Small restaurants lack staff at peak hours. They need a food delivery robot that takes dishes from the kitchen to a table and waits while guests help themselves. It should greet guests with a face, a picture and a voice, and let the manager look round the room from the office. Waiters must be able to stop it by hand, and to wheel it away when it has no power.

It works indoors among chairs and people, on tiles that may be damp, and is wiped down daily. The restaurants already have magnetic guide tape, 30 mm wide, and 125 kHz floor tags.

The maker is a small robot workshop. It cannot pay for large moulds, and its biggest trimming machine reaches a part from one side only.

| Need | Target or limit |
|---|---|
| Dishes carried | 5 kg |
| Flat surface for dishes | at least 360 x 240 mm, 750 to 950 mm above the floor |
| Speed | 0.7 m/s |
| Height | 1,500 mm, within 50 |
| Width, length overall | at most 750 and 900 mm |
| Mass | at most 65 kg, for two people to lift |
| Shift on one charge | 10 h at 24 V, mean draw 45 W |
| Floors | 1:12 ramps, 3 mm strips, dry or damp |
| Standing, loaded | does not tip on a 10° slope |
| Rough handling | 100 N by hand on head, tray or covers, without damage |
| View | 45° to either side within 1 s, robot standing still |
| People ahead | stops before touching them |
| Volume | 150 a year |
| Selling price | under 25,000 yuan |

## Design

## What a tray held out in front demands

I allow 56 kg for the robot, so it weighs 61 kg, or 598 N, with dishes. A 1:12 ramp asks 598 x 0.083 = 50 N. The tray's front edge lies 523 mm ahead of the shoulders, so a 100 N hand there adds 52 N m to the dishes' 50 x 0.353 = 18 N m. These two cases, and people ahead, shape the layout.

| Choice | Taken | Alternative | Why it loses |
|---|---|---|---|
| Running gear | two sprung drive wheels amidships, four castors | the same wheels, unsprung | at the foot of a 1:12 ramp they hang 7.5 mm clear |
| | | driven front wheels, one rear castor | the unwatched back sweeps a radius of about 500 mm in turns, not 330; moving the castors, as below, uses up most of that gain, but on three wheels a sideways push tips it sooner |
| Tray | ahead of the torso, on two arms | within the base's length | leaves about 100 of the torso's 245 mm depth at that height |
| Arms | rigid | motorised | nothing asks them to move, and they would have to hold 18 N m all day |
| Looking round | head turns | whole robot turns | it must stand still |
| Large covers | formed sheet | injection moulding | at an assumed 400,000 yuan a mould and 450 robots, two body halves cost 1,780 yuan, 7% of the price |

## Keeping two tyres on the floor

Hub motors with 170 mm tyres drive directly; 79 rpm gives 0.7 m/s. The ramp asks 50 x 0.085 / 2 = 2.1 N m of each, against 5 rated and 12 peak. Having no gearbox inboard leaves the space between tyre and battery for arm, spring and brake.

Each wheel trails 148 mm behind a pivot 99 mm high. The spring gives 2.8 N/mm x 16 mm = 45 N. With 45 N of own weight, a tyre carries 45 + 45 x 208/148 = 108 N. Travel is 16.8 mm up and 9.8 down, which covers the ramp's 7.5.

Forward thrust presses a trailing wheel down by 99/148 = 0.67 of itself. The pair therefore grips to 162 N at a friction of 0.5 and 81 N at 0.3. The price is paid in braking, where the same lever unloads them to 81 and 54 N.

The castors stand 300 mm apart in front and 420 behind. The round skirt limits them: a wider front pair would have to move back, and the tray needs them forward.

## From dishes to base plate

The tray is two plastic skins round a 10 mm aluminium frame. Bent steel cores 4 mm thick carry it to a 30 mm square aluminium bar across the shoulders. Two leaning uprights of 25 x 25 x 1.5 mm tube carry the bar. Dishes and hand put about 37 N m on each, or roughly 50 MPa at the drilled section. Crush tubes let the bar's screws pull on both walls.

The frame stands on an aluminium deck, four posts and a steel base plate. The deck in steel would add 6 kg.

## Turning a head that people grab

On the servo's own shaft, 100 N down on a lobe's tip would load its small bearings with 100 x 0.188 = 18.8 N m. Instead the head stands on a hollow spindle in two 6805 bearings, 45 mm apart: 418 N each. The servo drives it 2:1, giving 2 N m rated and 6 peak. The head's inertia is about 1.75 x (0.376² + 0.133²)/12 = 0.023 kg m², so reaching 60° a second in 0.1 s takes 0.24 N m.

A hand can overpower the servo. An 8 mm hardened pin then meets a steel ring 5° past the working range. It takes 18.8/0.018 = 1,044 N on an 8.75 mm lever: 182 MPa, and about 170 on its hole in the gear, which yields at about 275. The gear's four M3 screws hold about 4 x 2,000 x 0.15 x 0.009 = 11 N m by friction; above that they slip and bear on their holes, which is to be tested; the gear needs a dowel into the spindle, not in the model yet.

## Covers the trimming machine can reach

The body is a left and a right half with 1.6° of draft, since the router cannot reach round a whole shell. This puts a seam down the front. Steel plates, a tongue and groove and the chest panel hold or hide it. Side discs hook on and take two screws from below, and the chest panel holds by magnets.

| Pieces | Material | Process and what it asks |
|---|---|---|
| Body halves, arches, discs, head, arm covers, tray skins, chest panel | ABS | vacuum formed and trimmed: draft, round edges |
| Lids, webs; visor, window, eye rings | ABS; acrylic | laser-cut: flat |
| Blocks, ribs, laps, holders, cheeks | PETG | printed: no tooling, faces follow the skins |
| Base plate; deck, tray frame | steel S235; aluminium 6061 | laser-cut, then tapped |
| Torso frame | steel S235 | sawn tube and laser-cut plate, welded |
| Arm cores, pivot forks, head bracket, front stop button's bracket | steel S235 | laser-cut and bent |
| Swing arms | aluminium 6061 | milled in three set-ups |
| Posts, spring caps, neck housing, spindle | aluminium 6061 | turned |
| Pivot shafts | steel C45 | turned and ground |
| Neck gear; pinion | aluminium; brass | hobbed |

Bought: motors with brakes, castors, servo, battery, motor driver, converters, computer, screen, sensors.

## Stopping, seeing and a dead battery

A depth sensor behind the base window spans 120°: 693 mm at 0.2 m, wider than the robot. The robot brakes from 0.45 m ahead of the tray, as stopping takes 0.25 m on dry tiles and 0.35 m on damp ones. There, two flat rangers under the tray's front edge cover 2 x (130 + 450 tan 30°) = 780 mm, from 821 - 450 tan 30° = 561 to about 1,080 mm high, and so meet the depth sensor's view; at 0.23 m they would cover only 526 mm, from about 690 mm up. The motor driver also trips at 3 N m a wheel, or 70 N of push; only tagged strips and ramps allow more.

The stop button on the back can be reached only from behind, so a second one hangs under the tray's front edge, 795 mm high and 6 mm behind the edge, where a wall does not press it. A 100 N push puts 100 x 30/(76 x 3²/6) = 26 MPa on its bracket. The two lie in series: either cuts both the drive supply and the driver's enable, and sprung brakes close. They hold 2 x 4/0.085 = 94 N, if the tyres grip. A knob on the rear hatch opens them by cable, so staff can wheel the robot away.

## Cables, assembly and service

Leads from battery, motors and floor sensors pass the deck in grommets; those of tray and servo climb the uprights to a junction on the shoulder bar. The front stop button's four cores share the dish sensor's lead. The head's leads run through a 9 mm liner in the spindle.

Castors, wheels and springs go on the base plate first, then posts, deck and electrics, frame and neck. Drives are tested before the shells close round them. Battery, discs, arms, tray and head follow. The battery slides out through the hatch; a disc off uncovers a drive; the chest panel off uncovers the computer.

## Check

| Target | Verdict |
|---|---|
| 5 kg | met: about 50 MPa in the uprights with a hand added, against 235 at yield |
| Dish surface | met: 408 x 272 mm flat, 841 high |
| 0.7 m/s | met at 79 rpm |
| Height, width, length | met: 1,499, 657 and about 800 mm |
| Mass | to be weighed: 56 kg allowed |
| 10 h | met when new, at 24 x 20/45 = 10.7 h, but missed once the battery has aged to 80%, at 8.5 h: to last until then it needs 10 x 45/(24 x 0.8) = 23.4 Ah; the draw is to be tested |
| Ramps | dry, met: 50 N against 162 up and 81 down. Damp: up, met with 50 N against 81 N of grip, and at the foot, where the wheels hang lower, with about 37 against 50; down, 50 against 54 leaves hardly any braking, to be tested at creep; the springs must press each tyre down with 160 N, which gives 54 x 160/108 = 80, though the robot then leans sooner |
| 3 mm strips | dry, met: up to 254 N x 0.54 = 137 N against 162. Damp, missed: 81 N; such strips need a wedge, unless a test shows that the stronger springs and moved castors do without: 81 x 160/108 = 120 N against (278 x 0.324 + 598 x 0.036)/0.626 = 178 N on the front castors x 0.54 = 96 |
| 10° slope | not shown: forward, the worst way, it tips at 14° (0.141/0.56) less 3° of lean as the wheels drop, so about 11°, and its centre of mass is yet to be measured; castors moved as below give about 23°. It slides from about 8° facing downhill and 9° facing uphill, both steeper than a 1:12 ramp's 4.8°; to stand at 10° it needs the stronger springs and brakes of 104 x 0.085/2 = 4.4 N m |
| 100 N by hand | frame, neck pin and stop ring met (50, 182 and 1,044/(8 x 6.5) = 20 MPa, against 235 for S235); sideways, higher than about 0.96 m, missed, as the robot tips; a hand on the tray's corner, which can make one arm's screws slip (each arm needs a second dowel), pushes on the head from front or behind, gear screws, covers and head seam to be tested |
| View | met: 45° in about 0.85 s, with starting and stopping |
| People ahead | met by estimate on level floors, to be tested: the robot brakes from 0.45 m; dry tiles take 0.7² x 61/(2 x 81) + 0.7 x 0.1 = 0.25 m, and damp ones 0.7² x 61/(2 x 54) + 0.7 x 0.1 = 0.35 m; down a dry ramp it would take 0.7² x 61/(2 x 31) + 0.07 = 0.55 m, so it must creep there; for people who step in closer, see below |
| Tape and tags | not shown: sensors 30 mm above the floor; their reach, with a steel plate 20 mm over the tag reader, is to be checked on this tape and these tags |
| Price | not costed, which must come before release; formed sheet, printed holders, rigid arms and a hobby servo serve it |
| 150 a year | no injection moulds to pay for; hours per robot to be worked out |
| Daily wiping | not shown: speaker grille and rear hatch need a membrane and a gasket, which the model lacks |
| Greeting, office view | lit eyes, screen, loudspeaker, camera and Wi-Fi are fitted; software and loudness to be tested |

Weak spots, and what must change:

- The rear castors lift at about (598 x 0.141 - 216 x 0.177)/0.308 = 150 N on the loaded tray's edge. It is not to be leant on; with the castors moved as below and the stronger springs, the rear ones lift at (598 x 0.266 - 320 x 0.302)/0.183 = 341 N.
- A sideways push of about 549 x 0.175/1.41 = 68 N at the head tips the robot, which leans on its springs from about 41 N. A push from behind lifts the rear castors from (549 x 0.165 - 216 x 0.177)/1.41 = 37 N; the robot should then tilt and roll away. The castors must stand further out under a larger skirt, with 0.29 m from the centre of mass to each tipping line: 100 x 1.41/549 = 0.257, and 0.53 x 13/300 = 0.023 as that centre, 0.53 m high, leans over. With 0.63 m from front to rear castors, not 0.36, the wheels must drop 7.5 x 0.63/0.36 = 13 mm at a ramp's foot, not 9.8; mass, the 750 mm of width and the back's sweep are then to be worked out again, and 100 N at the head tested. The model that follows still has the old castors and springs, and no cover over the front stop button's contacts; all three hold up its release.
- Somebody who steps in from the side, closer than 0.45 m, may go unseen: at 0.23 m, nothing watches between about 500 and 690 mm high, and the rangers fall 5 mm short of each arm's outside. Sides and back are unwatched, so the robot never backs. Further rangers, facing down and sideways, must close these gaps. As it brakes from 0.45 m, it may stop more often among chairs.
- From above, the tray hides the front stop button. Its bracket, bare zinc in the model, must be painted yellow like the panel round the one on the back. Whether people find it in a hurry is to be tested.
- The front stop button's contacts lie open under the tray. Spilt soup or a wet cloth could bridge them, and the button might then fail to stop the robot. They need a closed cover with a sealed cable entry.

design.py (build123d, millimetres) builds the pieces and their assembly, and ends with product, the parts list, where each made piece names the folder of its shop programs. Its other words: bodies: what moves as one, the first standing still; joins: how the copies of a body hold; joints: a tree, each at 0 in the pose drawn; holds_by: the pair that keeps a setting, or hand, or load; stops: copies that meet at the end of a range; couples: gears, screws, belts and cables; rolls: how it runs on the floor; springs: their two ends; cables: drawn only; order: each copy with the way it comes from, and how far; show: about six seconds of the product at work; along: threaded on before the wire is fixed; carries: the load of its use; yearly: how many are made in a year; spec: the ratings, loads, sizes and flows of such a product; drives: what moves each axis; tools: tool points with their payload. Part 1 of 4:

FILE: design.py
import functools
import math

from build123d import *

# The origin lies on the floor between the drive wheels; the robot faces -y and its left side is +x.

UP, DOWN = (Align.CENTER, Align.CENTER, Align.MIN), (Align.CENTER, Align.CENTER, Align.MAX)
FLIP = Rot(180, 0, 0)
SIDES = (1, -1)


def sin(angle):
    return math.sin(math.radians(angle))


def cos(angle):
    return math.cos(math.radians(angle))


def tan(angle):
    return math.tan(math.radians(angle))


def four(x, y):
    return [(i * x, j * y) for i in SIDES for j in SIDES]


def ring_of(radius, count, start=45):
    return [(radius * cos(start + 360 / count * k), radius * sin(start + 360 / count * k)) for k in range(count)]


def facing(y, z, lean, way=-1):
    """A plane on the middle line that looks forward (-1) or backward (1) and leans back."""
    return Plane((0, y, z), x_dir=(-way, 0, 0), z_dir=(0, way * cos(lean), -way * sin(lean)))


# ---------------------------------------------------------------- body
# Rows: height, front, back, half width, fullness of the front and of the back, widest line
BODY = [(0, -287, 287, 208, 3.7, 3.7, 0), (100, -306, 306, 218, 3.8, 3.8, 0), (200, -314, 314, 223, 3.8, 3.8, 0),
        (300, -310, 310, 226, 3.8, 3.8, 0), (400, -290, 290, 226, 3.8, 3.8, 0), (480, -264, 206, 218, 3.8, 3.3, -34),
        (550, -236, 134, 202, 3.8, 2.9, -62), (620, -209, 98, 187, 3.8, 2.7, -72), (700, -178, 93, 176, 3.8, 2.7, -64),
        (800, -140, 114, 166, 3.8, 2.7, -36), (900, -98, 138, 156, 3.8, 2.7, 2), (1000, -50, 166, 149, 3.8, 2.7, 46),
        (1100, 3, 200, 145, 3.8, 2.7, 95), (1200, 62, 238, 141, 3.7, 2.7, 148), (1260, 98, 260, 131, 3.4, 2.7, 178),
        (1304, 119, 250, 82, 2.8, 2.5, 185), (1323, 146, 220, 34, 2.3, 2.3, 183), (1323, 173, 193, 9, 2, 2, 183)]
# Rows of the side dome: distance from the middle, bottom, top, half length, fullness below and above, widest line
POD = [(130, -340, 512, 285, 2, 2.2, 200), (162, -310, 508, 268, 2, 2.25, 200), (192, -270, 498, 264, 2, 2.25, 192),
       (212, -226, 464, 253, 2, 2.15, 172), (231, -190, 432, 239, 2, 2.05, 155), (260, -145, 388, 210, 2, 2, 142),
       (292, -90, 316, 156, 2, 2, 128), (317, 0, 226, 89, 2, 2, 119), (325, 78, 152, 31, 2, 2, 116), (325, 107, 123, 7, 2, 2, 115)]
DRAFT = 1.6  # the shell is a left and a right half, which the router can reach
WALL, POD_WALL, STRIP_T = 3.3, 3.3, 2.5  # mean walls after forming
BOND, BUTT = 0.15, 0.09  # glue or tape line; how far a trimmed edge stays back from its seam
LINING = -WALL - BOND
SKIRT = 30
FENDER, DISC = (200, 276, 302, 540), (160, 246, 280, 335)  # ovals: height of the centre, half length, rise, drop
ARCH_FROM, DISC_LAP = 140, 14  # the arch runs in under shell and disc
WEB_X, WEB_T, WEB_Y = 190, 3, (-228, 172)  # a web closes the groove between arch and shell
POD_SIDES = [Plane.YZ.location, Rot(0, 0, 180) * Plane.YZ.location]

CHEST, SCREEN, SPEAKER, WINDOW = facing(-100, 850, 25), facing(23, 1133, 30), facing(-265, 475, 20), facing(-309.4, 280, 5)
HATCH, STOP = facing(312, 162, 0, 1), facing(208, 1120, 20, 1)  # hatch and stop button on the back
RANGER = facing(-282.6, 282, -5)  # the depth sensor's seat dips, so that it sees the floor from 0.4 m on
MASK, MASK_OPENING = (36, 19), 13  # a black mask on the pane parts emitter and receiver
HAND_HOLE, HAND_HOLE_SIZE = facing(-92, 911, 25), (110, 196)  # under the chest panel, for the computer and the plugs
LAP, LAP_SIZE, LAP_BACK, KEEPER_W, KEEPER_T = facing(-308, 135, -5), (28, 200), -13, 32, 3  # tongue and groove behind the front seam
STRIP_TOP, STRIP_FOOT = (395, 77), (-353, 107)  # centre and radius of each end
BEZEL_OUT, PANEL_TAPE_W, PANEL_TAPE_T = 14, 19, 0.6  # foam tape bonds the strip to the bezel for good; together they are the chest panel
STRIP_SEAT = BOND + STRIP_T + PANEL_TAPE_T
HOLD_DOWNS = [(10, 860), (10, 980)]  # x, z: two holes hold the bezel on the router
SCREEN_FRAME, SCREEN_VIEW = (142, 112), (130, 98)
LCD, LCD_EARS, LCD_FACE, LCD_T, LCD_SEAT, LCD_EAR_T, LCD_ROOM = (146, 112), (146, 134), -2, 12, -9, 1.5, 2  # a 6.4 inch module, fitted from the front
GRILLE_R, GRILLE_HOLLOW, GRILLE_H, GRILLE_HOLE, GRILLE_PITCH = 88, 160, 50, 2, 6  # a crescent about the centre of the strip's foot
SPEAKER_NOTCH, WINDOW_SIZE, HATCH_SIZE, STOP_NOTCH = (92, 56), (112, 58), (136, 204), 64
NOTCH_R, PLAY = 7, 0.3
WINDOW_T, FRAME_T, HATCH_T = 3, 6, 2
SCREEN_BACK, SPEAKER_BACK, SPEAKER_SEAT, HATCH_SEAT, STOP_SEAT = -18, -24, -11, -23, -16  # depths under the skin
LCD_HOLES, RANGER_HOLES, HATCH_HOLES = four(60, 62), [(26, 0), (-26, 0)], four(55, 95)
HATCH_FRAME = Plane(HATCH.location * Rot(0, 0, 90))
BATTERY_WAY = (134, 178)  # the battery slides out through it, under the leads of the open hatch
SWITCH_AT, SOCKET_AT, RELEASE_AT, FUSES_AT = (-32, 55), (-32, 5), (0, -58), [(32, 55 - 35 * k) for k in range(3)]
SWITCH_HOLE, SOCKET_HOLE, RELEASE_HOLE, FUSE_HOLE, STOP_HOLE = 23, 16.2, 16.2, 15.2, 22.3
# Flanged M4 screws join the halves, under the chest panel and on the back; 0.4 N m puts 10 MPa on the skin. x, z, front or back
SHELL_SCREWS = {"Speaker holder": [(50, 451, -1), (50, 503, -1)], "Screen holder": [(40, 1060, -1), (40, 1205, -1)],
                "Hatch frame": [(79, 90, 1), (79, 240, 1)], "Stop panel": [(48, 1087, 1), (48, 1153, 1)]}
SEAM_PLATES = {1: (41, 340, 480, 740, 880, 1020), -1: (545, 790, 1030, 1245)}  # their heights on the back and on the front
SEAM_PLATE, SEAM_T, SEAM_X, SEAM_SEAT = (52, 14), 4, 20, -WALL - 0.2
SHELL_HOLE, HEAD_POCKET, HEAD_SEAT, INSERT_SEAT = 5, 12, 0.03, LINING - 0.05
MAGNET_D, MAGNET_L, MAGNET_HOLE = 12, 6, 12.1  # four of 25 N stand out of the chest panel, enter notches in the seam and hold on the front seam plates

# ---------------------------------------------------------------- chassis, all of it
PLATE_Z, PLATE_T, DECK_Z, DECK_T = 70, 5, 275, 5
FLOOR, DECK = PLATE_Z + PLATE_T, DECK_Z + DECK_T
PLATE_CORNERS, DECK_CORNERS = [(135, 262), (190, 246), (268, 165), (300, 90)], [(190, 246), (256, 130)]
EDGE_BREAK = 0.3  # chamfer round the base plate and its wheel wells, on both faces, and under the arm cores' flanges; drawn square
POST_X, POST_Y, POST_D, POST_TAP = 90, 185, 25, 24
POSTS = four(POST_X, POST_Y)
# The body stands on four castors under the base plate. The drive wheels trail on sprung arms and follow the floor 16 up and 10 down, each by itself.
SWING_X, PIVOT_Y, PIVOT_Z, SWING_W, DROOP, BUMP = 150, -148, 99, 29.6, -3.8, 6.5
FRONT_CASTOR, REAR_CASTOR = (SWING_X, -200), (210, 160)  # in the corners, with room to swivel inside the skirt; the front ones' screws straddle the arms
CASTORS, CASTOR_HOLES = [(s * x, y) for s in SIDES for x, y in (REAR_CASTOR, FRONT_CASTOR)], four(24, 24)
# Corner blocks: their screw, and the inner and outer side of its foot. They are bonded in a jig, and their holes give the shell 2 mm each way
LOW_BLOCK, LOW_FOOT, HIGH_BLOCK, HIGH_FOOT = (202, 212), (187, 218), (165, 190), (150, 192)
BLOCK_T, BLOCK_X, BLOCK_Y, BLOCK_HOLE, LAND = 20, 112, 244, 9, 14
BLOCK_WASHER = (5.3, 15, 2)  # DIN 7349; 1 N m on the screw puts 9 MPa on the block
# The discs guard wheels and wiring. Each hooks behind the crown of its arch, and its rib is screwed to the base plate from below, with 2 mm of float;
# spacers bring the screws down to where a hexagon key reaches them under the skirt
RIB_X, RIB_T, RIB_L, RIB_HOLES = 280, 13, 170, [(0, 70), (0, -70)]
HOOK_W, HOOK_PAD, HOOK_ROOT, HOOK_TIP, HOOK_DEPTH, HOOK_PLAY, DISC_SWING = 40, -36, -4, 13, 10.5, 1.4, 6
WHEEL_D, WHEEL_W, TRACK = 170, 50, 450
AXLE_D, AXLE_FLAT, CLAMP_GAP, CLAMP_T, CLAMP_HOLES = 16, 6.5, 0.5, 10, four(7, 18)  # 3 N m on each screw holds six times the peak torque
AXLE = (-PIVOT_Y, WHEEL_D / 2 - PIVOT_Z)  # from the pivot
CLAMP_FACE = AXLE[1] - AXLE_FLAT + CLAMP_GAP
FORK_W, FORK_L, FORK_T, FORK_HOLES = 41, 60, 4, (17, -17)
# Each arm is pinned to a short shaft of its own, which turns in the two bushes of its fork
PIVOT_D, PIVOT_PLAY, PIVOT_L = 10, 0.04, 48
DRIFT_HOLE = 7  # through base plate and fork, for the punch that drives each cross pin out upward
SWING_TOP, SWING_BELLY = 13, -13
BUFFERS = (-65, 233)  # from the pivot: under the arm's toe and under its tail
SPRING_WIRE, SPRING_D, SPRING_COILS, SPRING_FREE, SPRING_FITTED = 2, 20, 10, 70, 54  # 2.8 N/mm: 45 N as fitted
SPRING_Y, SPRING_SEAT, SPRING_WAY = 208, SWING_TOP - 3, 15  # from the pivot; the screw through the spring sets the wheel's load
SPRING_CAP, SPRING_SPIGOT, SPRING_CAP_BORE = (24, 4), (15.5, 6), 8.5
# The battery slides between two rails up to the front bracket; the rear bracket has thumb screws, 110 inside the hatch
BATTERY, BATTERY_Y = (130, 260, 165), 30
BRACKET, BRACKET_T, BRACKET_HOLES, BRACKET_SLOT = (32, 60, 40), 2, [(20, 18), (20, -18)], 4
BRACKETS = [Location((0, BATTERY_Y + s * BATTERY[1] / 2, FLOOR), s * 90) for s in SIDES]
RAIL_L, RAIL_FOOT, RAIL_LIP, RAIL_PLAY, RAIL_HOLES = 220, 24, 20, 1, [(15, y) for y in (-90, 0, 90)]
RAILS = [Location((s * (BATTERY[0] / 2 + RAIL_PLAY), BATTERY_Y, FLOOR), 90 - s * 90) for s in SIDES]
TAPE_Y, TAPE_HOLE, TAG_Y, TAG_HOLE, SPACER_L, PROBE_H = -165, 60, -236, 32, 20, 20
PROBE_SCREWS = [(s * x, y) for x, y in ((TAPE_HOLE, TAPE_Y), (TAG_HOLE, TAG_Y)) for s in SIDES]
PROBE_WAY, PROBE_WAY_D = (0, -203), 20
GROMMETS, GROMMET_HOLE = [PROBE_WAY, (0, 205), (135, -140), (-135, -140)], 30
DRIVER_AT, DRIVER_HOLES = (168, 15), four(35, 69)
BOARD_AT, BOARD, BOARD_HOLES, BOARD_T, STANDOFF = (-168, -30), (90, 130), four(39, 59), 1.6, 10
CONTACTOR_AT, CONTACTOR_HOLES = (-168, 110), [(0, 30), (0, -30)]
BUS_FUSE_AT, BUS_FUSE_HOLES = (-218, 100), [(0, 26), (0, -26)]
CONVERTERS_AT, CONVERTER_HOLES = [(0, -115), (0, -5)], [(0, 43), (0, -43)]
STRIP_AT, STRIP_HOLES = (0, 115), [(0, 48), (0, -48)]
EAR_T = 3
PLUGS = {"tray ranger": (38, -31), "dish": (38, -18), "computer": (38, -5), "servo": (38, 8), "eyes": (38, 20), "stop": (38, 34), "tape": (-38, -42),
         "tag": (-38, -26), "driver": (-38, -10), "coil": (-38, 8), "servo supply": (-38, 22), "bus": (-38, 36), "supply": (0, 57)}  # on the motion board
PH_PITCH, XH_PITCH, MICRO_FIT_PITCH = 2, 2.5, 3  # JST PH and XH, Molex Micro-Fit 3.0
EYE_PLUGS = [(0, 6), (0, -6)]
DECK_SCREWS = [(x + u, y + v) for (x, y), holes in ((DRIVER_AT, DRIVER_HOLES), (CONTACTOR_AT, CONTACTOR_HOLES), (STRIP_AT, STRIP_HOLES),
                                                    (BUS_FUSE_AT, BUS_FUSE_HOLES), *[(at, CONVERTER_HOLES) for at in CONVERTERS_AT]) for u, v in holes]
STANDOFFS = [(BOARD_AT[0] + u, BOARD_AT[1] + v) for u, v in BOARD_HOLES]

# ---------------------------------------------------------------- torso frame
SHOULDER_Y, SHOULDER_Z = 38, 1005
TUBE, TUBE_WALL, TUBE_R, TUBE_X, LEAN = 25, 1.5, 2, 60, 20
BAR, BAR_SCREWS, DOWEL_HOLE = 30, (8, -8), 10
CRUSH_D, CRUSH_WALL, CRUSH_L, CRUSH_HOLE = 10, 1.5, 26.5, 10.2  # welded in, so that the bar's screws pull on both walls
FOOT_T, NECK_PLATE_T, NECK_Z = 5, 4, 1230
FEET = DECK + FOOT_T
BAR_PLANE = Plane((0, SHOULDER_Y, SHOULDER_Z), x_dir=(1, 0, 0), z_dir=(0, sin(LEAN), cos(LEAN)))
SPINE = Plane(BAR_PLANE.location * Pos(0, (BAR + TUBE) / 2))
BRACE_Y, BRACE_LEAN = 150, 35
BRACE = Plane((0, BRACE_Y, FEET), x_dir=(1, 0, 0), z_dir=(0, -sin(BRACE_LEAN), cos(BRACE_LEAN)))
UPRIGHT_ENDS = [(z - SPINE.origin.Z) / cos(LEAN) for z in (FEET, NECK_Z - NECK_PLATE_T)]
BRACE_L = (SPINE.to_local_coords(BRACE.origin).Y - TUBE / 2) / sin(LEAN + BRACE_LEAN)
CROSSBARS, CROSSBAR_L = (-620, -340, 130), 2 * TUBE_X - TUBE
SHELF = SPINE.location * Pos(0, -TUBE / 2, -140) * Rot(90, 0, 0)
SHELF_SIZE, SHELF_T, COMPUTER_HOLES = (125, 130), 4, four(34, 46)
JUNCTION, JUNCTION_BODY, JUNCTION_HOLES = BAR_PLANE.location * Pos(0, -BAR / 2) * Rot(90, 0, 0), (60, 24, 14), [(36, 0), (-36, 0)]

# ---------------------------------------------------------------- neck
NECK_Y, NECK_D, NECK_RANGE, NECK_TOP = 183, 56, 45, 1334
TROUGH, TROUGH_FLOOR = (64, 110), 1300
NECK_GAP, FOAM_T = 4, 6  # foam fills the gap round the trough: the shell may stand 2 off to any side, and slides up and down on it
HOUSING_L, HOUSING_D, HOUSING_FLANGE, HOUSING_FOOT, HOUSING_NECK = 60, 52, 64, 12, 34
BEARING_BORE, BEARING_D, BEARING_W, BEARING_SPAN = 25, 37, 7, 52  # 6805
SPACER = (HOUSING_NECK - 0.5, BEARING_D - 0.1, BEARING_SPAN - 2 * BEARING_W)
SEAT_Z = NECK_Z + HOUSING_L
HOUSING_SCREWS, TROUGH_SCREWS, GEAR_SCREWS, HEAD_SCREWS, HORN_SCREWS = ring_of(27, 4), ring_of(22.25, 4), ring_of(9, 4), ring_of(20, 4), ring_of(7, 4)
SPINDLE_BORE, SPINDLE_TAIL, SPINDLE_PILOT = 11, 81.5, 20
SPINDLE_SEAT = BEARING_BORE - 0.02  # g6: the spindle slides through both bearings by hand
MODULE, PINION_TEETH, GEAR_TEETH, GEAR_W, BACKLASH = 1.5, 20, 40, 8, 0.12
GEAR_RECESS, HORN_RECESS, HORN_D, PINION_BORE = 2, 1, 20, 6.5
GEAR_Z = SEAT_Z - SPINDLE_TAIL + GEAR_RECESS - GEAR_W
SERVO_Y = NECK_Y - MODULE * (PINION_TEETH + GEAR_TEETH) / 2
STOP_PIN, STOP_PIN_L, STOP_PIN_R, OVERRUN = 8, 20, 18, 5  # 100 N on a lobe of the head puts 180 MPa on the hardened pin and 170 on its hole
STOP_PIN_PRESS, STOP_RING_D, STOP_RING_T, SPINDLE_WAY = 0.03, 66, 10, BEARING_BORE + 2

# ---------------------------------------------------------------- head
HEAD = facing(121, 1412, 0)
EYE_X, LOBE_R, SADDLE_R, FACE_R = 101, 87, 105, 12
HEAD_SEAM, SEAM_GAP, FACE_TAPER, HEAD_TAPER, BACK_R, HEAD_WALL = 32, 0.6, 3, 4.5, 28, 2.6
VISOR_INSET, VISOR_T, EYE_OUT, EYE_IN = 18, 3, 106, 84
EYES = [(s * EYE_X, 0) for s in SIDES]
STUD_H, PILLAR_L = 12, 110  # the inside of the head, from here on
FACE_BACK = -VISOR_T - HEAD_WALL - BOND
FACE_SEAT = FACE_BACK - STUD_H
EYE_BOARD_D, EYE_HOLES, LIGHT_R, LIGHT_W, LIGHT_WAYS = 110, ring_of(26, 3, 90), (EYE_OUT + EYE_IN) / 4, 6, 6
CAMERA_AT, CAMERA_HOLE, CAMERA_HOLES = (0, 8), 16, four(14, 14)
MAST_T, MAST_W, MAST_HOLES = 3, 84, [(s * 32, y) for y in (18, -40) for s in SIDES]
HEAD_DEPTH = PILLAR_L + MAST_T + HEAD_WALL - FACE_SEAT
HEAD_LAP, HEAD_LAP_T, HEAD_LAP_LEAD, HEAD_LAP_ARC = 12, 4, 1.2, 210  # behind the seam of each lobe: reach into either half, depth, lead-in, degrees from the chin

# ---------------------------------------------------------------- arms and tray
ARM_X, ELBOW_Y, ARM_BEND, ARM_EDGE, ARM_WALL, ARM_DRAFT, LID_T = 241, -125, 14, 7, 2.5, 2.6, 2
ARM_PROFILE = [(-351, 818, 9), (-99, 818, 36), (153, 1055, 30), (2, 1055, 27), (-110, 883, 22), (-310, 867, 20)]  # y, z, radius
UPPER = Plane((ARM_X, ELBOW_Y, 0), x_dir=(-sin(ARM_BEND), cos(ARM_BEND), 0), z_dir=(cos(ARM_BEND), sin(ARM_BEND), 0))
FORE = Plane.YZ.offset(ARM_X)
CAP_PROFILE, CAP_T, CAP_LAP, CAP_TAPE = [(90, 981, 11), (178, 981, 20), (240, 1042, 17), (130, 1042, 16)], 2, 4, 0.2
SLEEVE_FROM, SLEEVE_D, SLEEVE_TIP, SLEEVE_WALL, SHOULDER_HOLE = 136, 70, 49, 2, 76
SLEEVE = Plane((SLEEVE_FROM, SHOULDER_Y, SHOULDER_Z), x_dir=(0, 1, 0), z_dir=(1, 0, 0))
CORE_AT, CORE_T, CORE_R, FLANGE_X, FLANGE_Y, FLANGE_R = 8, 4, 4, 196, (-320, -160), 6  # steel core
ARM_T = CORE_AT + CORE_T + STUD_H + BOND + ARM_WALL
SEAT_S = (SHOULDER_Y - ELBOW_Y - CORE_AT * sin(ARM_BEND)) / cos(ARM_BEND)
SHOULDER_SEAT = UPPER.location * Pos(SEAT_S, SHOULDER_Z, CORE_AT)
SHOULDER_SCREWS = [SHOULDER_SEAT * Pos(2, 0) * Rot(0, 0, -LEAN) * Pos(x, y) for x, y in four(8, 8)]
SHOULDER_DOWEL = SHOULDER_SEAT * Pos(2, 0) * Rot(0, 0, -LEAN) * Pos(0, 11)
COVER_SCREWS = [plane.location * Pos(*at, CORE_AT) for plane, spots in ((FORE, [(-285, 848), (-175, 852)]), (UPPER, [(70, 905), (122, 968)])) for at in spots]
TRAY, TRAY_Y, TRAY_Z, TRAY_CORNERS, TRAY_H = (476, 340), -315, 825, (70, 30), 31
PAN_T, TRAY_T, TRAY_FRAME_T, TRAY_DRAFT = 2.75, 3.45, 10, 4  # two skins round a frame
TRAY_SEAM = PAN_T + TRAY_FRAME_T
RIM_W, RIM_R, RIM_SLOPE, DISH_R = 22, 9, 30, 6
TRAY_SCREWS = [(s * 208, y) for s in SIDES for y in (15, 75, 135)]
LOOKOUTS, LOOKOUT_HOLES = [(s * 130, -137) for s in SIDES], [(22, 0), (-22, 0)]  # two flat rangers under the front edge
LOOKOUT_SCREWS = [(x + u, y + v) for x, y in LOOKOUTS for u, v in LOOKOUT_HOLES]
DISH_SENSOR_D, DISH_SCREWS, DISH_BRIDGE = 30, [(24, 0), (-24, 0)], 56  # the sensor is screwed in from below
# The second stop button: its seat, from the middle of the tray's underside, and its bracket's screws, foot, width and height
FRONT_STOP_AT, FRONT_STOP_SCREWS, FRONT_STOP_BRACKET = (-125, -30), [(30, -137), (-30, -137)], (26, 76, 48)
FRONT_STOP = facing(TRAY_Y + FRONT_STOP_AT[0], TRAY_Z + FRONT_STOP_AT[1], 0)
CHEEK_X, CHEEK_PROFILE = 223, [(-331, 838, 2), (-143, 838, 2), (-143, 884, 2), (-312, 868, 18)]

# ---------------------------------------------------------------- threads; medium thread locker where metal clamps metal, and none near plastics
CLEAR = {2: 2.4, 3: 3.4, 4: 4.5, 5: 5.5, 6: 6.6, 8: 9}
CORE = {3: 2.5, 4: 3.3, 5: 4.2, 6: 5.0, 8: 6.8}
PITCH = {3: 0.5, 4: 0.7, 5: 0.8, 6: 1.0, 8: 1.25}
INSERT_L = {3: 5, 4: 6}


def tapped(d, depth):
    """A blind thread at the current places, drilled three pitches deeper."""
    Cylinder(d / 2, 2 * depth, mode=Mode.SUBTRACT)
    Cylinder(CORE[d] / 2, 2 * (depth + 3 * PITCH[d]), mode=Mode.SUBTRACT)


def insert_holes(d):
    Cylinder((d + 1) / 2, 2 * (INSERT_L[d] + 2), mode=Mode.SUBTRACT)


def across(place):
    """The same place on the robot's right side."""
    plane, turn = Plane(place), lambda v: (-v.X, v.Y, v.Z)
    return Plane(turn(plane.origin), x_dir=turn(plane.x_dir), z_dir=turn(plane.z_dir)).location


def both(places):
    return [*places, *map(across, places)]


def grown(size, margin):
    return [v + 2 * margin for v in size]


def rounded(corners, inset=0):
    """A counter-clockwise outline through (x, y, radius) corners."""
    with BuildSketch(mode=Mode.PRIVATE) as outline:
        with BuildLine():
            FilletPolyline([c[:2] for c in corners], radius=[c[2] for c in corners], close=True)
        make_face()
        if inset:
            offset(amount=-inset)
    return outline.sketch


# ================================================================ skin

def blend(rows, t):
    """The cubic B-spline that the rows steer."""
    rows = [[2 * a - b for a, b in zip(rows[0], rows[1])], *rows, [2 * a - b for a, b in zip(rows[-1], rows[-2])]]
    k = min(max(int(t), 0), len(rows) - 4)
    f = t - k
    weights = ((1 - f) ** 3, 3 * f ** 3 - 6 * f ** 2 + 4, 1 + 3 * f + 3 * f ** 2 - 3 * f ** 3, f ** 3)
    return [sum(w * v for w, v in zip(weights, column)) / 6 for column in zip(*rows[k:k + 4])]


def skin_point(rows, t, angle, draft, out=0):
    if out:
        along = skin_point(rows, t + 0.01, angle, draft) - skin_point(rows, t - 0.01, angle, draft)
        round_it = skin_point(rows, t, angle + 0.5, draft) - skin_point(rows, t, angle - 0.5, draft)
        return skin_point(rows, t, angle, draft) + round_it.cross(along).normalized() * out
    z, y0, y1, half, n0, n1, mid = blend(rows, t)
    c, s = cos(angle), sin(angle)
    n, depth = (n0, mid - y0) if s < 0 else (n1, y1 - mid)
    r = (abs(c) ** n + abs(s) ** n) ** (-1 / n)
    return Vector(half * r * c, mid + (depth - tan(draft) * half * r * c) * r * s, z)


def sections(rows, angles, draft, out):
    last = 2 * len(rows) - 2
    for k in range(last + 1):
        points = [skin_point(rows, k / 2, angle, draft, out) for angle in angles]
        yield [Vector(p.X, p.Y, points[0].Z) for p in points] if k in (0, last) else points


@functools.cache
def side_skin(out):
    """The left side of the body, grown by out; it runs on past the middle."""
    wires = []
    for points in sections(BODY, [7.5 * k for k in range(-13, 14)], DRAFT, out):
        legs = [Vector(-45 + out, p.Y, p.Z) for p in (points[-1], points[0])]
        wires.append(Wire([Edge.make_spline(points, parameters=list(range(len(points)))),
                           *Wire.make_polygon([points[-1], *legs, points[0]], close=False).edges()]))
    return Solid.make_loft(wires)


@functools.cache
def body_skin(out):
    half = side_skin(out).split(Plane.YZ)
    return half + half.mirror(Plane.YZ)


@functools.cache
def pod_skin(out):
    """The side dome about its own z axis, with y up."""
    return Solid.make_loft([Wire([Edge.make_spline(points, periodic=True, parameters=list(range(25)))])
                            for points in sections(POD, [15 * k - 90 for k in range(24)], 0, out)])


def halved(rises, value, low, high):
    for _ in range(30):
        middle = (low + high) / 2
        low, high = (middle, high) if rises(middle) < value else (low, middle)
    return low


@functools.cache
def skin_spot(x, z, way):
    """The place on the front (-1) or back (1) of the left half; its z axis points out."""
    t = halved(lambda t: blend(BODY, t)[0], z, 0, len(BODY) - 2)
    angle = way * halved(lambda a: -skin_point(BODY, t, way * a, DRAFT).X, -x, 0, 90)
    at = skin_point(BODY, t, angle, DRAFT)
    return Plane(at, z_dir=skin_point(BODY, t, angle, DRAFT, 1) - at).location


def seam_spots(ways=SIDES):
    """The left screw of each seam plate; it stands square to the plate's wing."""
    planes = [Plane(skin_spot(SEAM_X, z, way)) for way in ways for z in SEAM_PLATES[way]]
    return [Plane(plane.origin, x_dir=(1, 0, 0), z_dir=(0, plane.z_dir.Y, plane.z_dir.Z)).location * Rot(0, DRAFT, 0) for plane in planes]


def seam_wing(side):
    """From the ridge of the seam to a screw."""
    return Rot(0, side * DRAFT, 0) * Pos(side * SEAM_X / cos(DRAFT), 0)


def seam_ridges(ways=SIDES):
    return [spot * seam_wing(1).inverse() for spot in seam_spots(ways)]


def holder_spots(holder):
    return [skin_spot(*spot) for spot in SHELL_SCREWS[holder]]


def insert_spots():
    return [spot for holder in SHELL_SCREWS for spot in holder_spots(holder)]


def shell_spots():
    return insert_spots() + seam_spots()


def shell_inserts(plane, holder):
    with Locations([plane.location.inverse() * spot * Pos(0, 0, INSERT_SEAT) for spot in both(holder_spots(holder))]):
        insert_holes(4)


def oval(z, half, rise, drop, inset=0):
    with BuildSketch(mode=Mode.PRIVATE) as outline:
        with BuildLine():
            EllipticalCenterArc((0, z), half - inset, rise - inset, start_angle=0, arc_size=180)
            EllipticalCenterArc((0, z), half - inset, drop - inset, start_angle=180, arc_size=180)
        make_face()
    return outline.sketch


def notches():
    """Openings across the seam: name, plane, outline."""
    with BuildSketch(mode=Mode.PRIVATE):
        return [("base window", WINDOW, SlotOverall(*WINDOW_SIZE)), ("speaker", SPEAKER, SlotOverall(*SPEAKER_NOTCH)),
                ("screen", SCREEN, RectangleRounded(*grown(LCD_EARS, LCD_ROOM), NOTCH_R + LCD_ROOM)),
                ("neck", Plane((0, NECK_Y, BODY[-1][0])), RectangleRounded(*grown(TROUGH, NECK_GAP), NOTCH_R + NECK_GAP)),
                ("stop button", STOP, Circle(STOP_NOTCH / 2)), ("hatch", HATCH, RectangleRounded(*HATCH_SIZE, NOTCH_R)),
                ("hand hole", HAND_HOLE, RectangleRounded(*HAND_HOLE_SIZE, NOTCH_R)),
                *[("magnet", Plane(ridge), Circle(MAGNET_D / 2 + 0.5)) for ridge in seam_ridges([-1])]]


@functools.cache
def make_left_shell():
    with BuildPart() as shell:
        add(side_skin(0))
        split(bisect_by=Plane.YZ.offset(BUTT))
        add(side_skin(-WALL), mode=Mode.SUBTRACT)
        with Locations((0, 0, SKIRT)):
            Box(700, 700, 100, align=DOWN, mode=Mode.SUBTRACT)
        with BuildSketch(Plane.YZ):
            add(oval(*FENDER))
            with Locations((SHOULDER_Y, SHOULDER_Z)):
                Circle(SHOULDER_HOLE / 2)
        extrude(amount=300, mode=Mode.SUBTRACT)
        for _, plane, outline in notches():
            extrude(plane * outline, amount=28, both=True, mode=Mode.SUBTRACT)
        with Locations(shell_spots()):
            Cylinder(SHELL_HOLE / 2, 20, mode=Mode.SUBTRACT)
    return shell.part


def mirrored(part):
    with BuildPart() as other:
        mirror(part, Plane.YZ)
    return other.part


def make_right_shell():
    return mirrored(make_left_shell())


def make_arch():
    with BuildPart() as arch:
        add(pod_skin(0))
        add(pod_skin(-POD_WALL), mode=Mode.SUBTRACT)
        with Locations((0, SKIRT, ARCH_FROM)):
            Box(700, 700, 300, align=(Align.CENTER, Align.MIN, Align.MIN), mode=Mode.INTERSECT)
        extrude(oval(*DISC, DISC_LAP), amount=400, dir=(0, 0, 1), mode=Mode.SUBTRACT)
    return arch.part


def make_disc():
    with BuildPart() as disc:
        add(pod_skin(BOND + POD_WALL))
        add(pod_skin(BOND), mode=Mode.SUBTRACT)
        with Locations((0, SKIRT, ARCH_FROM)):
            Box(700, 700, 300, align=(Align.CENTER, Align.MIN, Align.MIN), mode=Mode.INTERSECT)
        extrude(oval(*DISC), amount=400, dir=(0, 0, 1), mode=Mode.INTERSECT)
    return disc.part


@functools.cache
def make_arch_web():
    """Bonded to the crown of the arch and to the inside of the shell; seen from the side."""
    outer, inner = [(Plane.YZ.offset(x).location.inverse() * skin).intersect(Plane.XY).face()
                    for x, skin in ((WEB_X + WEB_T, side_skin(LINING)), (WEB_X, POD_SIDES[0] * pod_skin(BOND)))]
    with BuildPart() as web:
        with BuildSketch():
            with Locations((WEB_Y[0], DECK)):
                Rectangle(WEB_Y[1] - WEB_Y[0], 400, align=Align.MIN)
            add(outer, mode=Mode.INTERSECT)
            add(inner, mode=Mode.SUBTRACT)
        extrude(amount=WEB_T, dir=(0, 0, 1))
    return web.part


@functools.cache
def corner_block(z, screw, foot):
    """Bonds shell and arch together, with a step for the arch's rim, and is screwed down onto its plate; the screw is at the origin."""
    x, y = screw
    shift = Pos(-x, -y, -z)
    with BuildPart(mode=Mode.PRIVATE) as outer:
        with Locations((BLOCK_X - x, BLOCK_Y - y)):
            Box(ARCH_FROM - PLAY - BLOCK_X, 120, BLOCK_T, align=Align.MIN)
        add(shift * side_skin(LINING), mode=Mode.INTERSECT)
        fillet(outer.faces().sort_by(Axis.X)[0].edges().sort_by(Axis.Y)[-1], 4)
    with BuildPart() as block:
        with BuildSketch() as plan:
            with Locations((ARCH_FROM - 5 - x, BLOCK_Y - y)):
                Rectangle(foot[1] - ARCH_FROM + 5, 60, align=Align.MIN)
            with Locations((foot[0] - x, -LAND)):
                Rectangle(foot[1] - foot[0], 80, align=Align.MIN)
            fillet(plan.vertices().group_by(Axis.Y)[0], 4)
            fillet(plan.vertices().sort_by_distance((foot[0] - x, BLOCK_Y - y, 0))[0], 12)
        extrude(amount=BLOCK_T)
        add(shift * POD_SIDES[0] * pod_skin(-POD_WALL - BOND), mode=Mode.INTERSECT)
        add(outer.part)
        Hole(BLOCK_HOLE / 2)
    return block.part


def make_low_block():
    return corner_block(FLOOR, LOW_BLOCK, LOW_FOOT)


def make_low_block_mirrored():
    return mirrored(make_low_block())


def make_high_block():
    return corner_block(DECK, HIGH_BLOCK, HIGH_FOOT)


def make_high_block_mirrored():
    return mirrored(make_high_block())


def make_low_rib():
    """Bonded into the disc; the origin lies between its screws, which draw their inserts down into it."""
    with BuildPart() as rib:
        with BuildSketch() as plan:
            with Locations((-LAND, 0)):
                Rectangle(120, RIB_L, align=(Align.MIN, Align.CENTER))
                RectangleRounded(80, 2 * (RIB_HOLES[0][1] - LAND), 25, mode=Mode.SUBTRACT)
            chamfer(plan.vertices().group_by(Axis.X)[0], 5)
        extrude(amount=RIB_T)
        add(Pos(-RIB_X, 0, -FLOOR) * POD_SIDES[0] * pod_skin(0), mode=Mode.INTERSECT)
        with Locations([(*at, RIB_T) for at in RIB_HOLES]):
            Hole(CLEAR[4] / 2)
            insert_holes(4)
    return rib.part


@functools.cache
def crown_spot(inset):
    """On the side dome, this far under the top of the disc; its z axis points out and its y axis up the slope."""
    t = halved(lambda t: -blend(POD, t)[2], inset - DISC[0] - DISC[2], 0, len(POD) - 2)
    at = skin_point(POD, t, 90, 0)
    return Plane(at, x_dir=(1, 0, 0), z_dir=skin_point(POD, t, 90, 0, 1) - at).location


def make_disc_hook():
    """Bonded into the disc, about the arch's rim; the tongue's slope lets the disc swing out at its foot."""
    tip = -POD_WALL - HOOK_PLAY
    with BuildPart() as hook:
        with BuildSketch(Plane.YZ):
            add(rounded([(HOOK_PAD, -HOOK_DEPTH, 3), (HOOK_TIP, -HOOK_DEPTH, 2), (HOOK_TIP, tip, 3), (HOOK_ROOT, tip - (HOOK_TIP - HOOK_ROOT) * tan(DISC_SWING), 1.5),
                         (HOOK_ROOT, 5, 1), (HOOK_PAD, 5, 1)]))
        extrude(amount=HOOK_W / 2, both=True)
        add(crown_spot(DISC_LAP).inverse() * pod_skin(0), mode=Mode.INTERSECT)
    return hook.part


def strip_outline(grow):
    (top, top_r), (foot, foot_r) = STRIP_TOP, STRIP_FOOT
    slant = math.degrees(math.asin((foot_r - top_r) / (top - foot)))
    with BuildSketch(mode=Mode.PRIVATE) as outline:
        with BuildLine():
            head = CenterArc((0, top), top_r + grow, slant, 180 - 2 * slant)
            toe = CenterArc((0, foot), foot_r + grow, 180 - slant, 180 + 2 * slant)
            Line(head @ 1, toe @ 0)
            Line(toe @ 1, head @ 0)
        make_face()
    return outline.sketch


def chest_skin(out):
    return CHEST.location.inverse() * body_skin(out)


def strip_window(size=SCREEN_FRAME, room=1):
    """The screen's opening, as seen square to the strip."""
    with BuildSketch(mode=Mode.PRIVATE) as outline:
        with Locations((0, CHEST.to_local_coords(SCREEN.from_local_coords((0, 0, 1))).Y)):
            RectangleRounded(*grown(size, room), 4 + room)
    return outline.sketch


def grille():
    hollow = GRILLE_HOLLOW + GRILLE_H - GRILLE_R
    spots = [((i + 0.5) * GRILLE_PITCH, -j * GRILLE_PITCH) for j in range(20) for i in range(-11, 11)]
    return [(x, STRIP_FOOT[0] + y) for x, y in spots if math.hypot(x, y) < GRILLE_R and math.hypot(x, y - hollow) > GRILLE_HOLLOW]


def sound_window():
    with BuildSketch(mode=Mode.PRIVATE) as outline:
        with Locations((0, CHEST.to_local_coords(SPEAKER.origin).Y)):
            SlotOverall(*SPEAKER_NOTCH)
    return outline.sketch


def bezel_holes():
    """By diameter: pockets for the heads of the shell's screws, seats for the magnets, and the router's holes."""
    screws = both(holder_spots("Speaker holder") + holder_spots("Screen holder") + seam_spots([-1]))
    holes = {HEAD_POCKET: screws, MAGNET_HOLE: seam_ridges([-1]), CLEAR[5]: [skin_spot(x, z, -1) for x, z in HOLD_DOWNS]}
    return {d: [CHEST.location.inverse() * place for place in places] for d, places in holes.items()}


def make_chest_strip():
    with BuildPart() as strip:
        with BuildSketch(Plane.XY.offset(-50)):
            add(strip_outline(0))
            add(strip_window(), mode=Mode.SUBTRACT)
        extrude(amount=100)
        add(chest_skin(STRIP_SEAT + STRIP_T), mode=Mode.INTERSECT)
        add(chest_skin(STRIP_SEAT), mode=Mode.SUBTRACT)
        with Locations(grille()):
            Cylinder(GRILLE_HOLE / 2, 100, mode=Mode.SUBTRACT)
    return strip.part


def make_bezel():
    """Backs the strip and shows as its rim. It lies on the chest without a recess, as the halves draw sideways"""
    with BuildPart() as bezel:
        with BuildSketch(Plane.XY.offset(-50)):
            add(strip_outline(BEZEL_OUT))
            add([strip_window(LCD, LCD_ROOM), sound_window()], mode=Mode.SUBTRACT)
        extrude(amount=100)
        add(chest_skin(BOND + STRIP_T), mode=Mode.INTERSECT)
        add(chest_skin(BOND), mode=Mode.SUBTRACT)
        for d, places in bezel_holes().items():
            with Locations(places):
                Cylinder(d / 2, 20, mode=Mode.SUBTRACT)
    return bezel.part


def make_panel_tape():
    """Laid round the strip's edge and trimmed at the window; it takes up the unevenness of both formed walls."""
    with BuildPart() as tape:
        with BuildSketch(Plane.XY.offset(-50)):
            add(strip_outline(-1))
            add([strip_outline(-1 - PANEL_TAPE_W), strip_window(LCD, LCD_ROOM)], mode=Mode.SUBTRACT)
        extrude(amount=100)
        add(chest_skin(STRIP_SEAT), mode=Mode.INTERSECT)
        add(chest_skin(BOND + STRIP_T), mode=Mode.SUBTRACT)
    return tape.part


def lining_pad(plane, size, back, tail=0):
    """A block behind the seam whose face follows the inside of the shell, in the plane's own frame; its tail backs the seam below it."""
    with BuildPart(mode=Mode.PRIVATE) as pad:
        with BuildSketch(Plane.XY.offset(back)):
            RectangleRounded(*size, 10)
            if tail:
                RectangleRounded(LAP_SIZE[0], tail, 10, align=(Align.CENTER, Align.MAX))
        extrude(amount=40)
        add(plane.location.inverse() * body_skin(LINING), mode=Mode.INTERSECT)
    return pad.part


def make_seam_plate():
    """Creased to the ridge of the seam, which is at the origin."""
    with BuildPart() as plate:
        with BuildSketch(Plane.XZ) as section:
            tips = [(Rot(0, DRAFT, 0) * Pos(SEAM_PLATE[0] / 2, 0, z)).position for z in (SEAM_SEAT - SEAM_T, SEAM_SEAT)]
            Polygon((0, (SEAM_SEAT - SEAM_T) / cos(DRAFT)), *[(tip.X, tip.Z) for tip in tips], (0, SEAM_SEAT / cos(DRAFT)), align=None)
            mirror(about=Plane.YZ)
            for z, radius in ((SEAM_SEAT, 2 * SEAM_T), (SEAM_SEAT - SEAM_T, SEAM_T)):
                fillet(section.vertices().sort_by_distance((0, z, 0))[0], radius)
        extrude(amount=SEAM_PLATE[1] / 2, both=True)
        with Locations([seam_wing(s) for s in SIDES]):
            Hole(2)
    return plate.part


def make_seam_lap():
    """Bonded behind the right half; the left half slides over it."""
    with BuildPart() as lap:
        add(lining_pad(LAP, LAP_SIZE, LAP_BACK))
    return lap.part


def make_seam_keeper():
    """Bonded behind the left half; its lip takes the lap from behind, so that the edges stay flush."""
    with BuildPart() as keeper:
        with BuildSketch(Plane.XZ) as section:
            with Locations((2, LAP_BACK - PLAY - KEEPER_T)):
                Rectangle(KEEPER_W, 30, align=Align.MIN)
            with Locations((0, LAP_BACK - PLAY)):
                Rectangle(LAP_SIZE[0] / 2 + 1, 30, align=Align.MIN, mode=Mode.SUBTRACT)
            chamfer(section.vertices().group_by(Axis.X)[0].sort_by(Axis.Y)[-1], 1.5)
        extrude(amount=LAP_SIZE[1] / 2, both=True)
        add(LAP.location.inverse() * side_skin(LINING), mode=Mode.INTERSECT)
    return keeper.part


def pane_seat():
    """Behind the base window, as seen from the sensor's seat."""
    return Plane(RANGER.location.inverse() * WINDOW.offset(-WINDOW_T - BOND).location)


def make_window_holder():
    """Black, about the sensor's seat."""
    with BuildPart() as holder:
        add(lining_pad(RANGER, grown(WINDOW_SIZE, 11), 0))
        with BuildSketch(pane_seat()):
            SlotOverall(*grown(WINDOW_SIZE, -PLAY))
        extrude(amount=-8)
        with BuildSketch():
            RectangleRounded(*grown(RANGER_BODY[:2], PLAY), 2)
        extrude(amount=40, mode=Mode.SUBTRACT)
        with Locations(RANGER_HOLES):
            insert_holes(3)
    return holder.part


def make_lens_mask():
    """Fills the wedge between sensor and pane, and gives each lens a well of its own; black tape on its face takes up what the pane reflects."""
    face = RANGER_BODY[2] - EAR_T
    with BuildPart() as mask:
        with BuildSketch(Plane.XY.offset(face + PLAY)):
            SlotOverall(*MASK)
        extrude(amount=10)
        with Locations([(*at, face + PLAY + 10) for at in LENSES]):
            CounterBoreHole(LENS_D / 2 + PLAY, MASK_OPENING / 2, 10 - LENS_H)
        split(bisect_by=pane_seat(), keep=Keep.BOTTOM)
    return mask.part


def make_base_window():
    """Black to the eye, clear to infrared."""
    with BuildPart() as window:
        with BuildSketch():
            SlotOverall(WINDOW_SIZE[0] - 2 * PLAY, WINDOW_SIZE[1] - 2 * PLAY)
        extrude(amount=WINDOW_T)
    return window.part


def make_speaker_holder():
    with BuildPart() as holder:
        add(lining_pad(SPEAKER, (126, 84), SPEAKER_BACK, tail=140))
        with BuildSketch(Plane.XY.offset(SPEAKER_SEAT)):
            RectangleRounded(SPEAKER_W + 6, SPEAKER_W + 6, 6)
        extrude(amount=20, mode=Mode.SUBTRACT)
        Hole(SPEAKER_CUT / 2)
        with Locations(SPEAKER_HOLES):
            Hole(1.2)
        shell_inserts(SPEAKER, "Speaker holder")
    return holder.part


def make_screen_holder():
    with BuildPart() as holder:
        add(lining_pad(SCREEN, (166, 190), SCREEN_BACK))
        for size, floor in ((LCD_EARS, LCD_SEAT), (LCD, SCREEN_BACK)):
            with BuildSketch(Plane.XY.offset(floor)):
                RectangleRounded(*grown(size, PLAY), 4)
            extrude(amount=30, mode=Mode.SUBTRACT)
        with Locations([(*at, LCD_SEAT) for at in LCD_HOLES]):
            insert_holes(3)
        shell_inserts(SCREEN, "Screen holder")
    return holder.part


def make_screen_frame():
    with BuildPart() as frame:
        with BuildSketch():
            RectangleRounded(*SCREEN_FRAME, 4)
            RectangleRounded(*SCREEN_VIEW, 1, mode=Mode.SUBTRACT)
        extrude(amount=FRAME_T)
    return frame.part


def make_hatch_frame():
    """Its x axis points up the robot's back, and lies along the printer's bed."""
    with BuildPart() as frame:
        add(lining_pad(HATCH_FRAME, (HATCH_SIZE[1] + 20, HATCH_SIZE[0] + 42), HATCH_SEAT - 10))
        with BuildSketch(Plane.XY.offset(HATCH_SEAT)):
            RectangleRounded(*HATCH_SIZE, NOTCH_R, rotation=90)
        extrude(amount=-HATCH_SEAT, mode=Mode.SUBTRACT)
        with BuildSketch():
            RectangleRounded(*BATTERY_WAY, 3, rotation=90)
        extrude(amount=HATCH_SEAT - 10, mode=Mode.SUBTRACT)
        with Locations([(y, x, HATCH_SEAT) for x, y in HATCH_HOLES]):
            insert_holes(4)
        shell_inserts(HATCH_FRAME, "Hatch frame")
    return frame.part


def make_hatch():
    with BuildPart() as hatch:
        with BuildSketch():
            RectangleRounded(HATCH_SIZE[0] - 1, HATCH_SIZE[1] - 1, NOTCH_R)
            for spots, d in ((HATCH_HOLES, CLEAR[4]), ([SWITCH_AT], SWITCH_HOLE), ([SOCKET_AT], SOCKET_HOLE), ([RELEASE_AT], RELEASE_HOLE), (FUSES_AT, FUSE_HOLE)):
                with Locations(spots):
                    Circle(d / 2, mode=Mode.SUBTRACT)
        extrude(amount=HATCH_T)
    return hatch.part


def make_stop_panel():
    with BuildPart() as panel:
        add(lining_pad(STOP, (112, 90), STOP_SEAT - STOP_PANEL_T))
        with Locations((0, 0, STOP_SEAT)):
            Cylinder(STOP_NOTCH / 2, 20, align=UP, mode=Mode.SUBTRACT)
            Hole(STOP_HOLE / 2)  # for a 22 mm button
        shell_inserts(STOP, "Stop panel")
    return panel.part


# ================================================================ chassis

def plate_outline(corners):
    half = [*[(x, -y) for x, y in corners], *corners[::-1]]
    return rounded([(s * x, s * y, 20) for s in SIDES for x, y in half])


def plan_spots(places, spots):
    return [tuple((place * Pos(*at)).position)[:2] for place in places for at in spots]


def rib_places():
    return [Rot(0, 0, turn) * Pos(RIB_X, 0, FLOOR) for turn in (0, 180)]

def plate_threads():
    """Tapped holes of the base plate, by size."""
    return {4: PROBE_SCREWS,
            5: plan_spots(BRACKETS, BRACKET_HOLES) + plan_spots(RAILS, RAIL_HOLES) + four(*LOW_BLOCK),
            6: [(x + u, y + v) for x, y in CASTORS for u, v in CASTOR_HOLES] + [(s * SWING_X, PIVOT_Y + y) for s in SIDES for y in FORK_HOLES],
            8: [(s * SWING_X, PIVOT_Y + SPRING_Y) for s in SIDES]}


def deck_threads():
    return {3: STANDOFFS, 4: DECK_SCREWS, 5: four(*HIGH_BLOCK)}


def make_base_plate():
    outer, inner = [TRACK / 2 + s * (WHEEL_W / 2 + 7) for s in SIDES]
    well = [(inner, -92), (outer, -92), (outer, 92), (inner, 92), (inner, 45), (112, 45), (112, -45), (inner, -45)]
    with BuildPart() as plate:
        with BuildSketch():
            add(plate_outline(PLATE_CORNERS))
            for turn in (0, 180):
                add(rounded([(x, y, 8) for x, y in well]), rotation=turn, mode=Mode.SUBTRACT)
            for spots, d in ((POSTS, CLEAR[8]), ([PROBE_WAY], PROBE_WAY_D), (plan_spots(rib_places(), RIB_HOLES), BLOCK_HOLE),
                             ([(s * SWING_X, PIVOT_Y) for s in SIDES], DRIFT_HOLE), *[(spots, d) for d, spots in plate_threads().items()]):
                with Locations(spots):
                    Circle(d / 2, mode=Mode.SUBTRACT)
        extrude(amount=PLATE_T)
    return plate.part


def make_deck():
    with BuildPart() as deck:
        with BuildSketch():
            add(plate_outline(DECK_CORNERS))
            for spots, d in ((POSTS, CLEAR[8]), (GROMMETS, GROMMET_HOLE), *[(spots, d) for d, spots in deck_threads().items()]):
                with Locations(spots):
                    Circle(d / 2, mode=Mode.SUBTRACT)
        extrude(amount=DECK_T)
    return deck.part


def make_post():
    with BuildPart() as post:
        Cylinder(POST_D / 2, DECK_Z - FLOOR, align=UP)
        chamfer(post.edges().filter_by(GeomType.CIRCLE), 0.5)
        with Locations((0, 0, 0), (0, 0, DECK_Z - FLOOR)):
            tapped(8, POST_TAP)
    return post.part


def landing(y, swing):
    """The point of the arm that lies on a buffer's top at y when it has swung so far."""
    return tuple(Vector(y, FLOOR + BUFFER_H - PIVOT_Z).rotate(Axis.Z, -swing))[:2]


def swing_arm_outline():
    """Seen from the side, about the pivot: a toe, the axle's clamp, and a tail for the spring. Toe and tail land flat on their buffers."""
    axle, toe, tail = AXLE[0], landing(BUFFERS[0] - BUFFER_D / 2, BUMP), landing(BUFFERS[1] + BUFFER_D / 2, DROOP)
    with BuildSketch(mode=Mode.PRIVATE) as outline:
        add(rounded([(*toe, 1), (toe[0] + (toe[1] - SWING_BELLY) / tan(BUMP), SWING_BELLY, 60), (axle - 42, SWING_BELLY, 10), (axle - 30, CLAMP_FACE, 5),
                     (axle + 30, CLAMP_FACE, 5), (*landing(axle + 44, DROOP), 8), (*tail, 1), (tail[0], SWING_TOP, 4), (toe[0], SWING_TOP, 4)]))
        with Locations((axle, AXLE[1] - AXLE_D)):
            SlotCenterToCenter(2 * AXLE_D, AXLE_D, rotation=90, mode=Mode.SUBTRACT)
    return outline.sketch


def make_swing_arm():
    with BuildPart() as arm:
        with BuildSketch(Plane.YZ):
            add(swing_arm_outline())
            Circle(PIVOT_D / 2, mode=Mode.SUBTRACT)  # H7
        extrude(amount=SWING_W / 2, both=True)
        chamfer(arm.edges().filter_by(GeomType.CIRCLE).filter_by(lambda e: e.is_closed), 0.5)
        Hole(SPRING_PIN_D / 2)
        with Locations((0, SPRING_Y, SWING_TOP)):
            CounterBoreHole(SPRING_WAY / 2, SPRING_D / 2 + 0.5, SWING_TOP - SPRING_SEAT)
        with Locations([(x, AXLE[0] + y, CLAMP_FACE) for x, y in CLAMP_HOLES]):
            tapped(6, 17)
    return arm.part


def make_pivot_shaft():
    with BuildPart() as shaft:
        Cylinder((PIVOT_D - PIVOT_PLAY) / 2, PIVOT_L)
        chamfer(shaft.edges().filter_by(GeomType.CIRCLE), 1)
        with Locations(Rot(90, 0, 0)):
            Hole(SPRING_PIN_D / 2)
    return shaft.part


def make_wheel_spring():
    return tube(SPRING_D - 2 * SPRING_WIRE, SPRING_D, SPRING_FITTED)


def make_spring_cap():
    """Its spigot points up, from the face that the spring bears on."""
    (outside, thickness), (spigot, length) = SPRING_CAP, SPRING_SPIGOT
    with BuildPart() as cap:
        Cylinder(outside / 2, thickness, align=DOWN)
        Cylinder(spigot / 2, length, align=UP)
        chamfer(cap.edges().group_by(Axis.Z)[-1], 1)
        Hole(SPRING_CAP_BORE / 2)
    return cap.part


def make_axle_clamp():
    with BuildPart() as clamp:
        with BuildSketch():
            RectangleRounded(29, 54, 4)
            with Locations(CLAMP_HOLES):
                Circle(CLEAR[6] / 2, mode=Mode.SUBTRACT)
        extrude(amount=CLAMP_T)
    return clamp.part


def make_pivot_fork():
    rise = PIVOT_Z - FLOOR
    with BuildPart() as fork:
        with BuildSketch(Plane.XZ):
            with Locations((0, 60)):
                RectangleRounded(FORK_W, 120, 2 * FORK_T)
                RectangleRounded(FORK_W - 2 * FORK_T, 120 - 2 * FORK_T, FORK_T, mode=Mode.SUBTRACT)
        extrude(amount=FORK_L / 2, both=True)
        with BuildSketch(Plane.YZ):
            RectangleRounded(FORK_L, 2 * (rise + 14), 12)
            with Locations((0, rise)):
                Circle(BUSH_D / 2, mode=Mode.SUBTRACT)  # H7 for the bushes
        extrude(amount=FORK_W, both=True, mode=Mode.INTERSECT)
        with Locations([(0, y) for y in FORK_HOLES]):
            Hole(CLEAR[6] / 2)
        Hole(DRIFT_HOLE / 2)
    return fork.part


def angle_section(foot, height, t):
    """A strip bent square, with its outer corner at the origin and an inside radius of its thickness."""
    with BuildSketch(mode=Mode.PRIVATE) as section:
        RectangleRounded(3 * foot, 3 * height, 2 * t, align=Align.MIN)
        with Locations((t, t)):
            RectangleRounded(3 * foot, 3 * height, t, align=Align.MIN, mode=Mode.SUBTRACT)
        Rectangle(foot, height, align=Align.MIN, mode=Mode.INTERSECT)
    return section.sketch


def make_battery_bracket():
    foot, width, height = BRACKET
    with BuildPart() as bracket:
        extrude(Plane.XZ * angle_section(foot, height, BRACKET_T), amount=width / 2, both=True)
        fillet(bracket.edges().filter_by(Axis.Z).group_by(Axis.X)[-1] + bracket.edges().filter_by(Axis.X).group_by(Axis.Z)[-1], 4)
        with BuildSketch():  # slots, so that it is pushed up tight
            with Locations(BRACKET_HOLES):
                SlotCenterToCenter(BRACKET_SLOT, CLEAR[5])
        extrude(amount=BRACKET_T, mode=Mode.SUBTRACT)
    return bracket.part


def make_battery_rail():
    """A Z: its foot is screwed down, its web guides the battery and its lip keeps it down."""
    height = BATTERY[2] + RAIL_PLAY + BRACKET_T
    with BuildPart() as rail:
        with BuildSketch(Plane.XZ):
            add(angle_section(RAIL_FOOT, height / 2, BRACKET_T))
            with Locations((BRACKET_T, height)):
                add(angle_section(RAIL_LIP, height / 2, BRACKET_T), rotation=180)
        extrude(amount=RAIL_L / 2, both=True)
        ends = rail.edges().filter_by(Axis.Z).group_by(Axis.X)
        fillet(ends[0] + ends[-1], 4)
        with Locations(RAIL_HOLES):
            Hole(CLEAR[5] / 2)
    return rail.part


def make_motion_board():
    with BuildPart() as board:
        with BuildSketch():
            RectangleRounded(*BOARD, 3)
            with Locations(BOARD_HOLES):
                Circle(1.6, mode=Mode.SUBTRACT)
        extrude(amount=BOARD_T)
    return board.part


# ================================================================ torso frame

def square_tube(start, end, start_bevel=0, end_bevel=0):
    """Along z; each end rises with y by its bevel."""
    with BuildPart(mode=Mode.PRIVATE) as length:
        with BuildSketch(Plane.XY.offset(start - TUBE)):
            RectangleRounded(TUBE, TUBE, TUBE_R)
            RectangleRounded(TUBE - 2 * TUBE_WALL, TUBE - 2 * TUBE_WALL, TUBE_R - TUBE_WALL, mode=Mode.SUBTRACT)
        extrude(amount=end - start + 2 * TUBE)
        split(bisect_by=Plane((0, 0, start), z_dir=(0, -sin(start_bevel), cos(start_bevel))))
        split(bisect_by=Plane((0, 0, end), z_dir=(0, sin(end_bevel), -cos(end_bevel))))
    return length.part


def make_upright():
    with BuildPart() as upright:
        add(square_tube(*UPRIGHT_ENDS, LEAN, LEAN))
        with Locations([Location((0, 0, z), (90, 0, 0)) for z in BAR_SCREWS]):
            Cylinder(CLEAR[6] / 2, TUBE, align=UP, mode=Mode.SUBTRACT)
            Cylinder(CRUSH_HOLE / 2, TUBE, align=DOWN, mode=Mode.SUBTRACT)
    return upright.part


def make_crush_tube():
    return tube(CRUSH_D - 2 * CRUSH_WALL, CRUSH_D, CRUSH_L)


def make_brace():
    with BuildPart() as brace:
        add(square_tube(0, BRACE_L, -BRACE_LEAN, 90 - LEAN - BRACE_LEAN))
    return brace.part


def make_crossbar():
    with BuildPart() as crossbar:
        add(square_tube(-CROSSBAR_L / 2, CROSSBAR_L / 2))
        with Locations(Rot(0, 90, 0)):
            Cylinder(2, TUBE, align=UP, mode=Mode.SUBTRACT)  # vent
    return crossbar.part


def make_frame_foot():
    inward, toe = TUBE_X - POST_X, SPINE.from_local_coords((0, 0, UPRIGHT_ENDS[0])).Y
    with BuildPart() as foot:
        with BuildSketch():
            add(rounded([(inward - 21, toe - 24, 6), (18, toe - 24, 6), (18, POST_Y + 18, 6), (inward - 21, POST_Y + 18, 6)]))
            with GridLocations(0, 2 * POST_Y, 1, 2):
                Circle(CLEAR[8] / 2, mode=Mode.SUBTRACT)
            with Locations((inward, toe), (inward, BRACE_Y)):
                Circle(5, mode=Mode.SUBTRACT)  # vents
        extrude(amount=FOOT_T)
    return foot.part


def make_computer_plate():
    with BuildPart() as plate:
        with BuildSketch():
            RectangleRounded(*SHELF_SIZE, 5)
            with Locations(COMPUTER_HOLES):
                Circle(2, mode=Mode.SUBTRACT)
        extrude(amount=SHELF_T)
    return plate.part


def bar_places(places):
    """Places of the left arm, on both ends of the shoulder bar and in its frame."""
    return [BAR_PLANE.location.inverse() * place for place in both(places)]
